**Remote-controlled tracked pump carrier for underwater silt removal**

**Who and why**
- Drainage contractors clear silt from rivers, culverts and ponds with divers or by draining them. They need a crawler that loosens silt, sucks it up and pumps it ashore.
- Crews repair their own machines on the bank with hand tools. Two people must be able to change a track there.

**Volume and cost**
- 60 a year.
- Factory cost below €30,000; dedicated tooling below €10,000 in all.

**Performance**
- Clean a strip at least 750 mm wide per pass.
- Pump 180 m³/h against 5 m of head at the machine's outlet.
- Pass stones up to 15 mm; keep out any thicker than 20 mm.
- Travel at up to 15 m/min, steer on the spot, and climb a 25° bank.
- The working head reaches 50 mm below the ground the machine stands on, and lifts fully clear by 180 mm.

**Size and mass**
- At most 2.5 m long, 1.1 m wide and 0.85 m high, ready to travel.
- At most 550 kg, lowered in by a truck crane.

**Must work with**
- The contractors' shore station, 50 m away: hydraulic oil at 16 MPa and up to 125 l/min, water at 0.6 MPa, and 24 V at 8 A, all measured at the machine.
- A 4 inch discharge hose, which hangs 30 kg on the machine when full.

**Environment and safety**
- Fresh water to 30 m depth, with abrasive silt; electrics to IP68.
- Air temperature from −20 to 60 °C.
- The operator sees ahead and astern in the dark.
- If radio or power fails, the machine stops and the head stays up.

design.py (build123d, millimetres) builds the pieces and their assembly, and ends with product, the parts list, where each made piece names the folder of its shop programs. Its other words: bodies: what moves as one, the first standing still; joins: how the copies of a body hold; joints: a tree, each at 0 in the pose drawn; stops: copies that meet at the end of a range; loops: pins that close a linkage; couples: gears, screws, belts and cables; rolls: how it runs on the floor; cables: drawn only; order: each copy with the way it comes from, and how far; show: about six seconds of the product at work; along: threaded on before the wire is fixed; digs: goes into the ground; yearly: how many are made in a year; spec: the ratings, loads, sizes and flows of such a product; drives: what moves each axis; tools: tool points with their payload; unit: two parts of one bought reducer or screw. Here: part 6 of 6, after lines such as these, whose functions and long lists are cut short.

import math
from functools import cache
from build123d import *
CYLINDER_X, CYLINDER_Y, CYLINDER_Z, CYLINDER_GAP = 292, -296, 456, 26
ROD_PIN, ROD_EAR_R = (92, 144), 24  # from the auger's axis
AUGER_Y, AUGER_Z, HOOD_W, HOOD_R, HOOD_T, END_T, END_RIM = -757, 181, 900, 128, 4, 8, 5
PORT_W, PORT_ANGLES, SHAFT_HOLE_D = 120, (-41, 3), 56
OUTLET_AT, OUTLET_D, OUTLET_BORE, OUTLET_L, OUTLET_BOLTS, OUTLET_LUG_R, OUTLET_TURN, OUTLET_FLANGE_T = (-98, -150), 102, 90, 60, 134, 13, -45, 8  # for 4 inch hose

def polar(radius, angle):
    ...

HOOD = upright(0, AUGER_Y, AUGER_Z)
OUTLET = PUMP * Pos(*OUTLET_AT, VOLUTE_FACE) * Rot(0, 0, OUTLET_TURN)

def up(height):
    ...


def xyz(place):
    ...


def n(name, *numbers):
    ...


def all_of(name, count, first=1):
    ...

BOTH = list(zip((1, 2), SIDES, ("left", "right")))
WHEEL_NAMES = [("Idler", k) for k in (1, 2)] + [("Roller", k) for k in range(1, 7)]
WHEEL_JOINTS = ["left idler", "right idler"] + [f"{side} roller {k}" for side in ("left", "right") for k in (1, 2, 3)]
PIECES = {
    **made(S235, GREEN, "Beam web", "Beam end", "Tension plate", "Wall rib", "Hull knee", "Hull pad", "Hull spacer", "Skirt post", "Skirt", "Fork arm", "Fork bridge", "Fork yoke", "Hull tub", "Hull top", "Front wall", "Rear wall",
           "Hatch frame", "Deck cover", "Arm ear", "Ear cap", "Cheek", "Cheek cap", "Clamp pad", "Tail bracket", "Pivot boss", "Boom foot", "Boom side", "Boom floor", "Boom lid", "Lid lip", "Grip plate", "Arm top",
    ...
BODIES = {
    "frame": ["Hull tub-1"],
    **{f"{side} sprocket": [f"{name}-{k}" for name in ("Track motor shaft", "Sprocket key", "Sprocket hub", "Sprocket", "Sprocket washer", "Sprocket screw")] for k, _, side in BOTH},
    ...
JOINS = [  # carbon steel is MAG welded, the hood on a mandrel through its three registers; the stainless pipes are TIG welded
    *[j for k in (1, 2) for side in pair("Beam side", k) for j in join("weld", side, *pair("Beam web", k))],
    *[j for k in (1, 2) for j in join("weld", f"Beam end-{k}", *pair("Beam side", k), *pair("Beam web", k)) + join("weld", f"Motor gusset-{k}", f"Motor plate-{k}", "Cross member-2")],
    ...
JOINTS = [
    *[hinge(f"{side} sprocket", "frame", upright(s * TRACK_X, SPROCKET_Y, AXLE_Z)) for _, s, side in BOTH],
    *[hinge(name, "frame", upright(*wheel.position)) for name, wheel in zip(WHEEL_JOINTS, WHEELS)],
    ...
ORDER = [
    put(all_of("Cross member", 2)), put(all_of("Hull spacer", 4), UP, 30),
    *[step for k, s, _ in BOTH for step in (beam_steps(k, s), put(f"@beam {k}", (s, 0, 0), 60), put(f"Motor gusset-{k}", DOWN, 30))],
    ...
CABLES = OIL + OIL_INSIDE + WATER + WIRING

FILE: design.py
product = {
    "name": "Tracked underwater dredging robot",
    "yearly": 60,
    "pieces": PIECES,
    "bodies": BODIES,
    "joins": JOINS,
    "joints": JOINTS,
    "loops": [{"between": [f"{side} rod", "head"], "at": [s * CYLINDER_X, AUGER_Y + ROD_PIN[0], AUGER_Z + ROD_PIN[1]], "axis": [1, 0, 0]} for _, s, side in BOTH],
    "stops": [{"joint": "tail", "at": end, "between": [side, "Tail bracket-2"]} for end, side in zip(JOINTS[-1]["range"], all_of("Boom side", 2))],
    "couples": [
        *[{"follows": joint, "drive": f"{side} sprocket", "between": [*n(*wheel), f"Sprocket-{k}"], "belt": f"Rubber track-{k}"}
          for k, _, side in BOTH for joint, wheel in zip(WHEEL_JOINTS, WHEEL_NAMES) if joint.startswith(side)],
        {"follows": "auger shaft", "drive": "auger", "ratio": -1, "between": ["Gearbox input-1", "Gearbox output-1"], "unit": True},
    ],
    "rolls": {"along": [0, -1, 0], "wheels": [[f"{side} sprocket", f"Sprocket-{k}"] for k, _, side in BOTH]},
    "drives": [  # shut valves lock the oil in: they hold the lift, but on a bank the tracks creep and still need brakes
        *[{"joint": f"{side} sprocket", "by": [f"Track motor-{k}", f"Track motor shaft-{k}"], "rated": 400, "peak": 540, "speed": 128, "brake": True} for k, _, side in BOTH],
        {"joint": "lift", "by": ["Cylinder barrel-1", "Cylinder rod-1"], "rated": 1300, "peak": 2500, "speed": 9, "brake": True},
        {"joint": "auger", "by": ["Auger motor-1", "Auger motor shaft-1"], "rated": 300, "peak": 400, "speed": 720},
        {"joint": "impeller", "by": ["Pump motor-1", "Pump motor shaft-1"], "rated": 65, "peak": 68, "speed": 14400},
    ],
    "tools": [{"on": "Outlet spigot-1", "at": xyz(OUTLET * up(OUTLET_L)), "payload_kg": 30}],  # the full discharge hose
    "digs": ["Hood shell-1", "Hood end-1", "Hood end-2", "Grille-1"],
    "cables": CABLES,
    "order": ORDER,
    "show": [
        {"move": {"lift": 22, "tail": 30}, "seconds": 1.5},
        {"move": {"lift": -4, "tail": 0}, "seconds": 1.5},
        {"light": True, "seconds": 0.3},
        {"move": {"roll": 500, "auger": 1080, "impeller": 3600}, "seconds": 3, "steady": True},
    ],
    "spec": {"grams": 420000, "volts": 24, "watts": 200, "ip": 68, "depth_m": 30, "celsius": [-20, 60],
             "loads": [{"joint": "auger", "newton_metres": 300}, {"joint": "impeller", "newton_metres": 65}, {"in": "Manifold-1", "bar": 160}, {"in": "Volute-1", "bar": 3.5}, {"in": "Jet bar-1", "bar": 6}],
             "flows": [{"of": "water", "bar": 3, "in": xyz(HOOD * Pos(polar(HOOD_R + 10, sum(PORT_ANGLES) / 2))), "out": xyz(OUTLET * up(OUTLET_L)), "bore": 38}]},
}
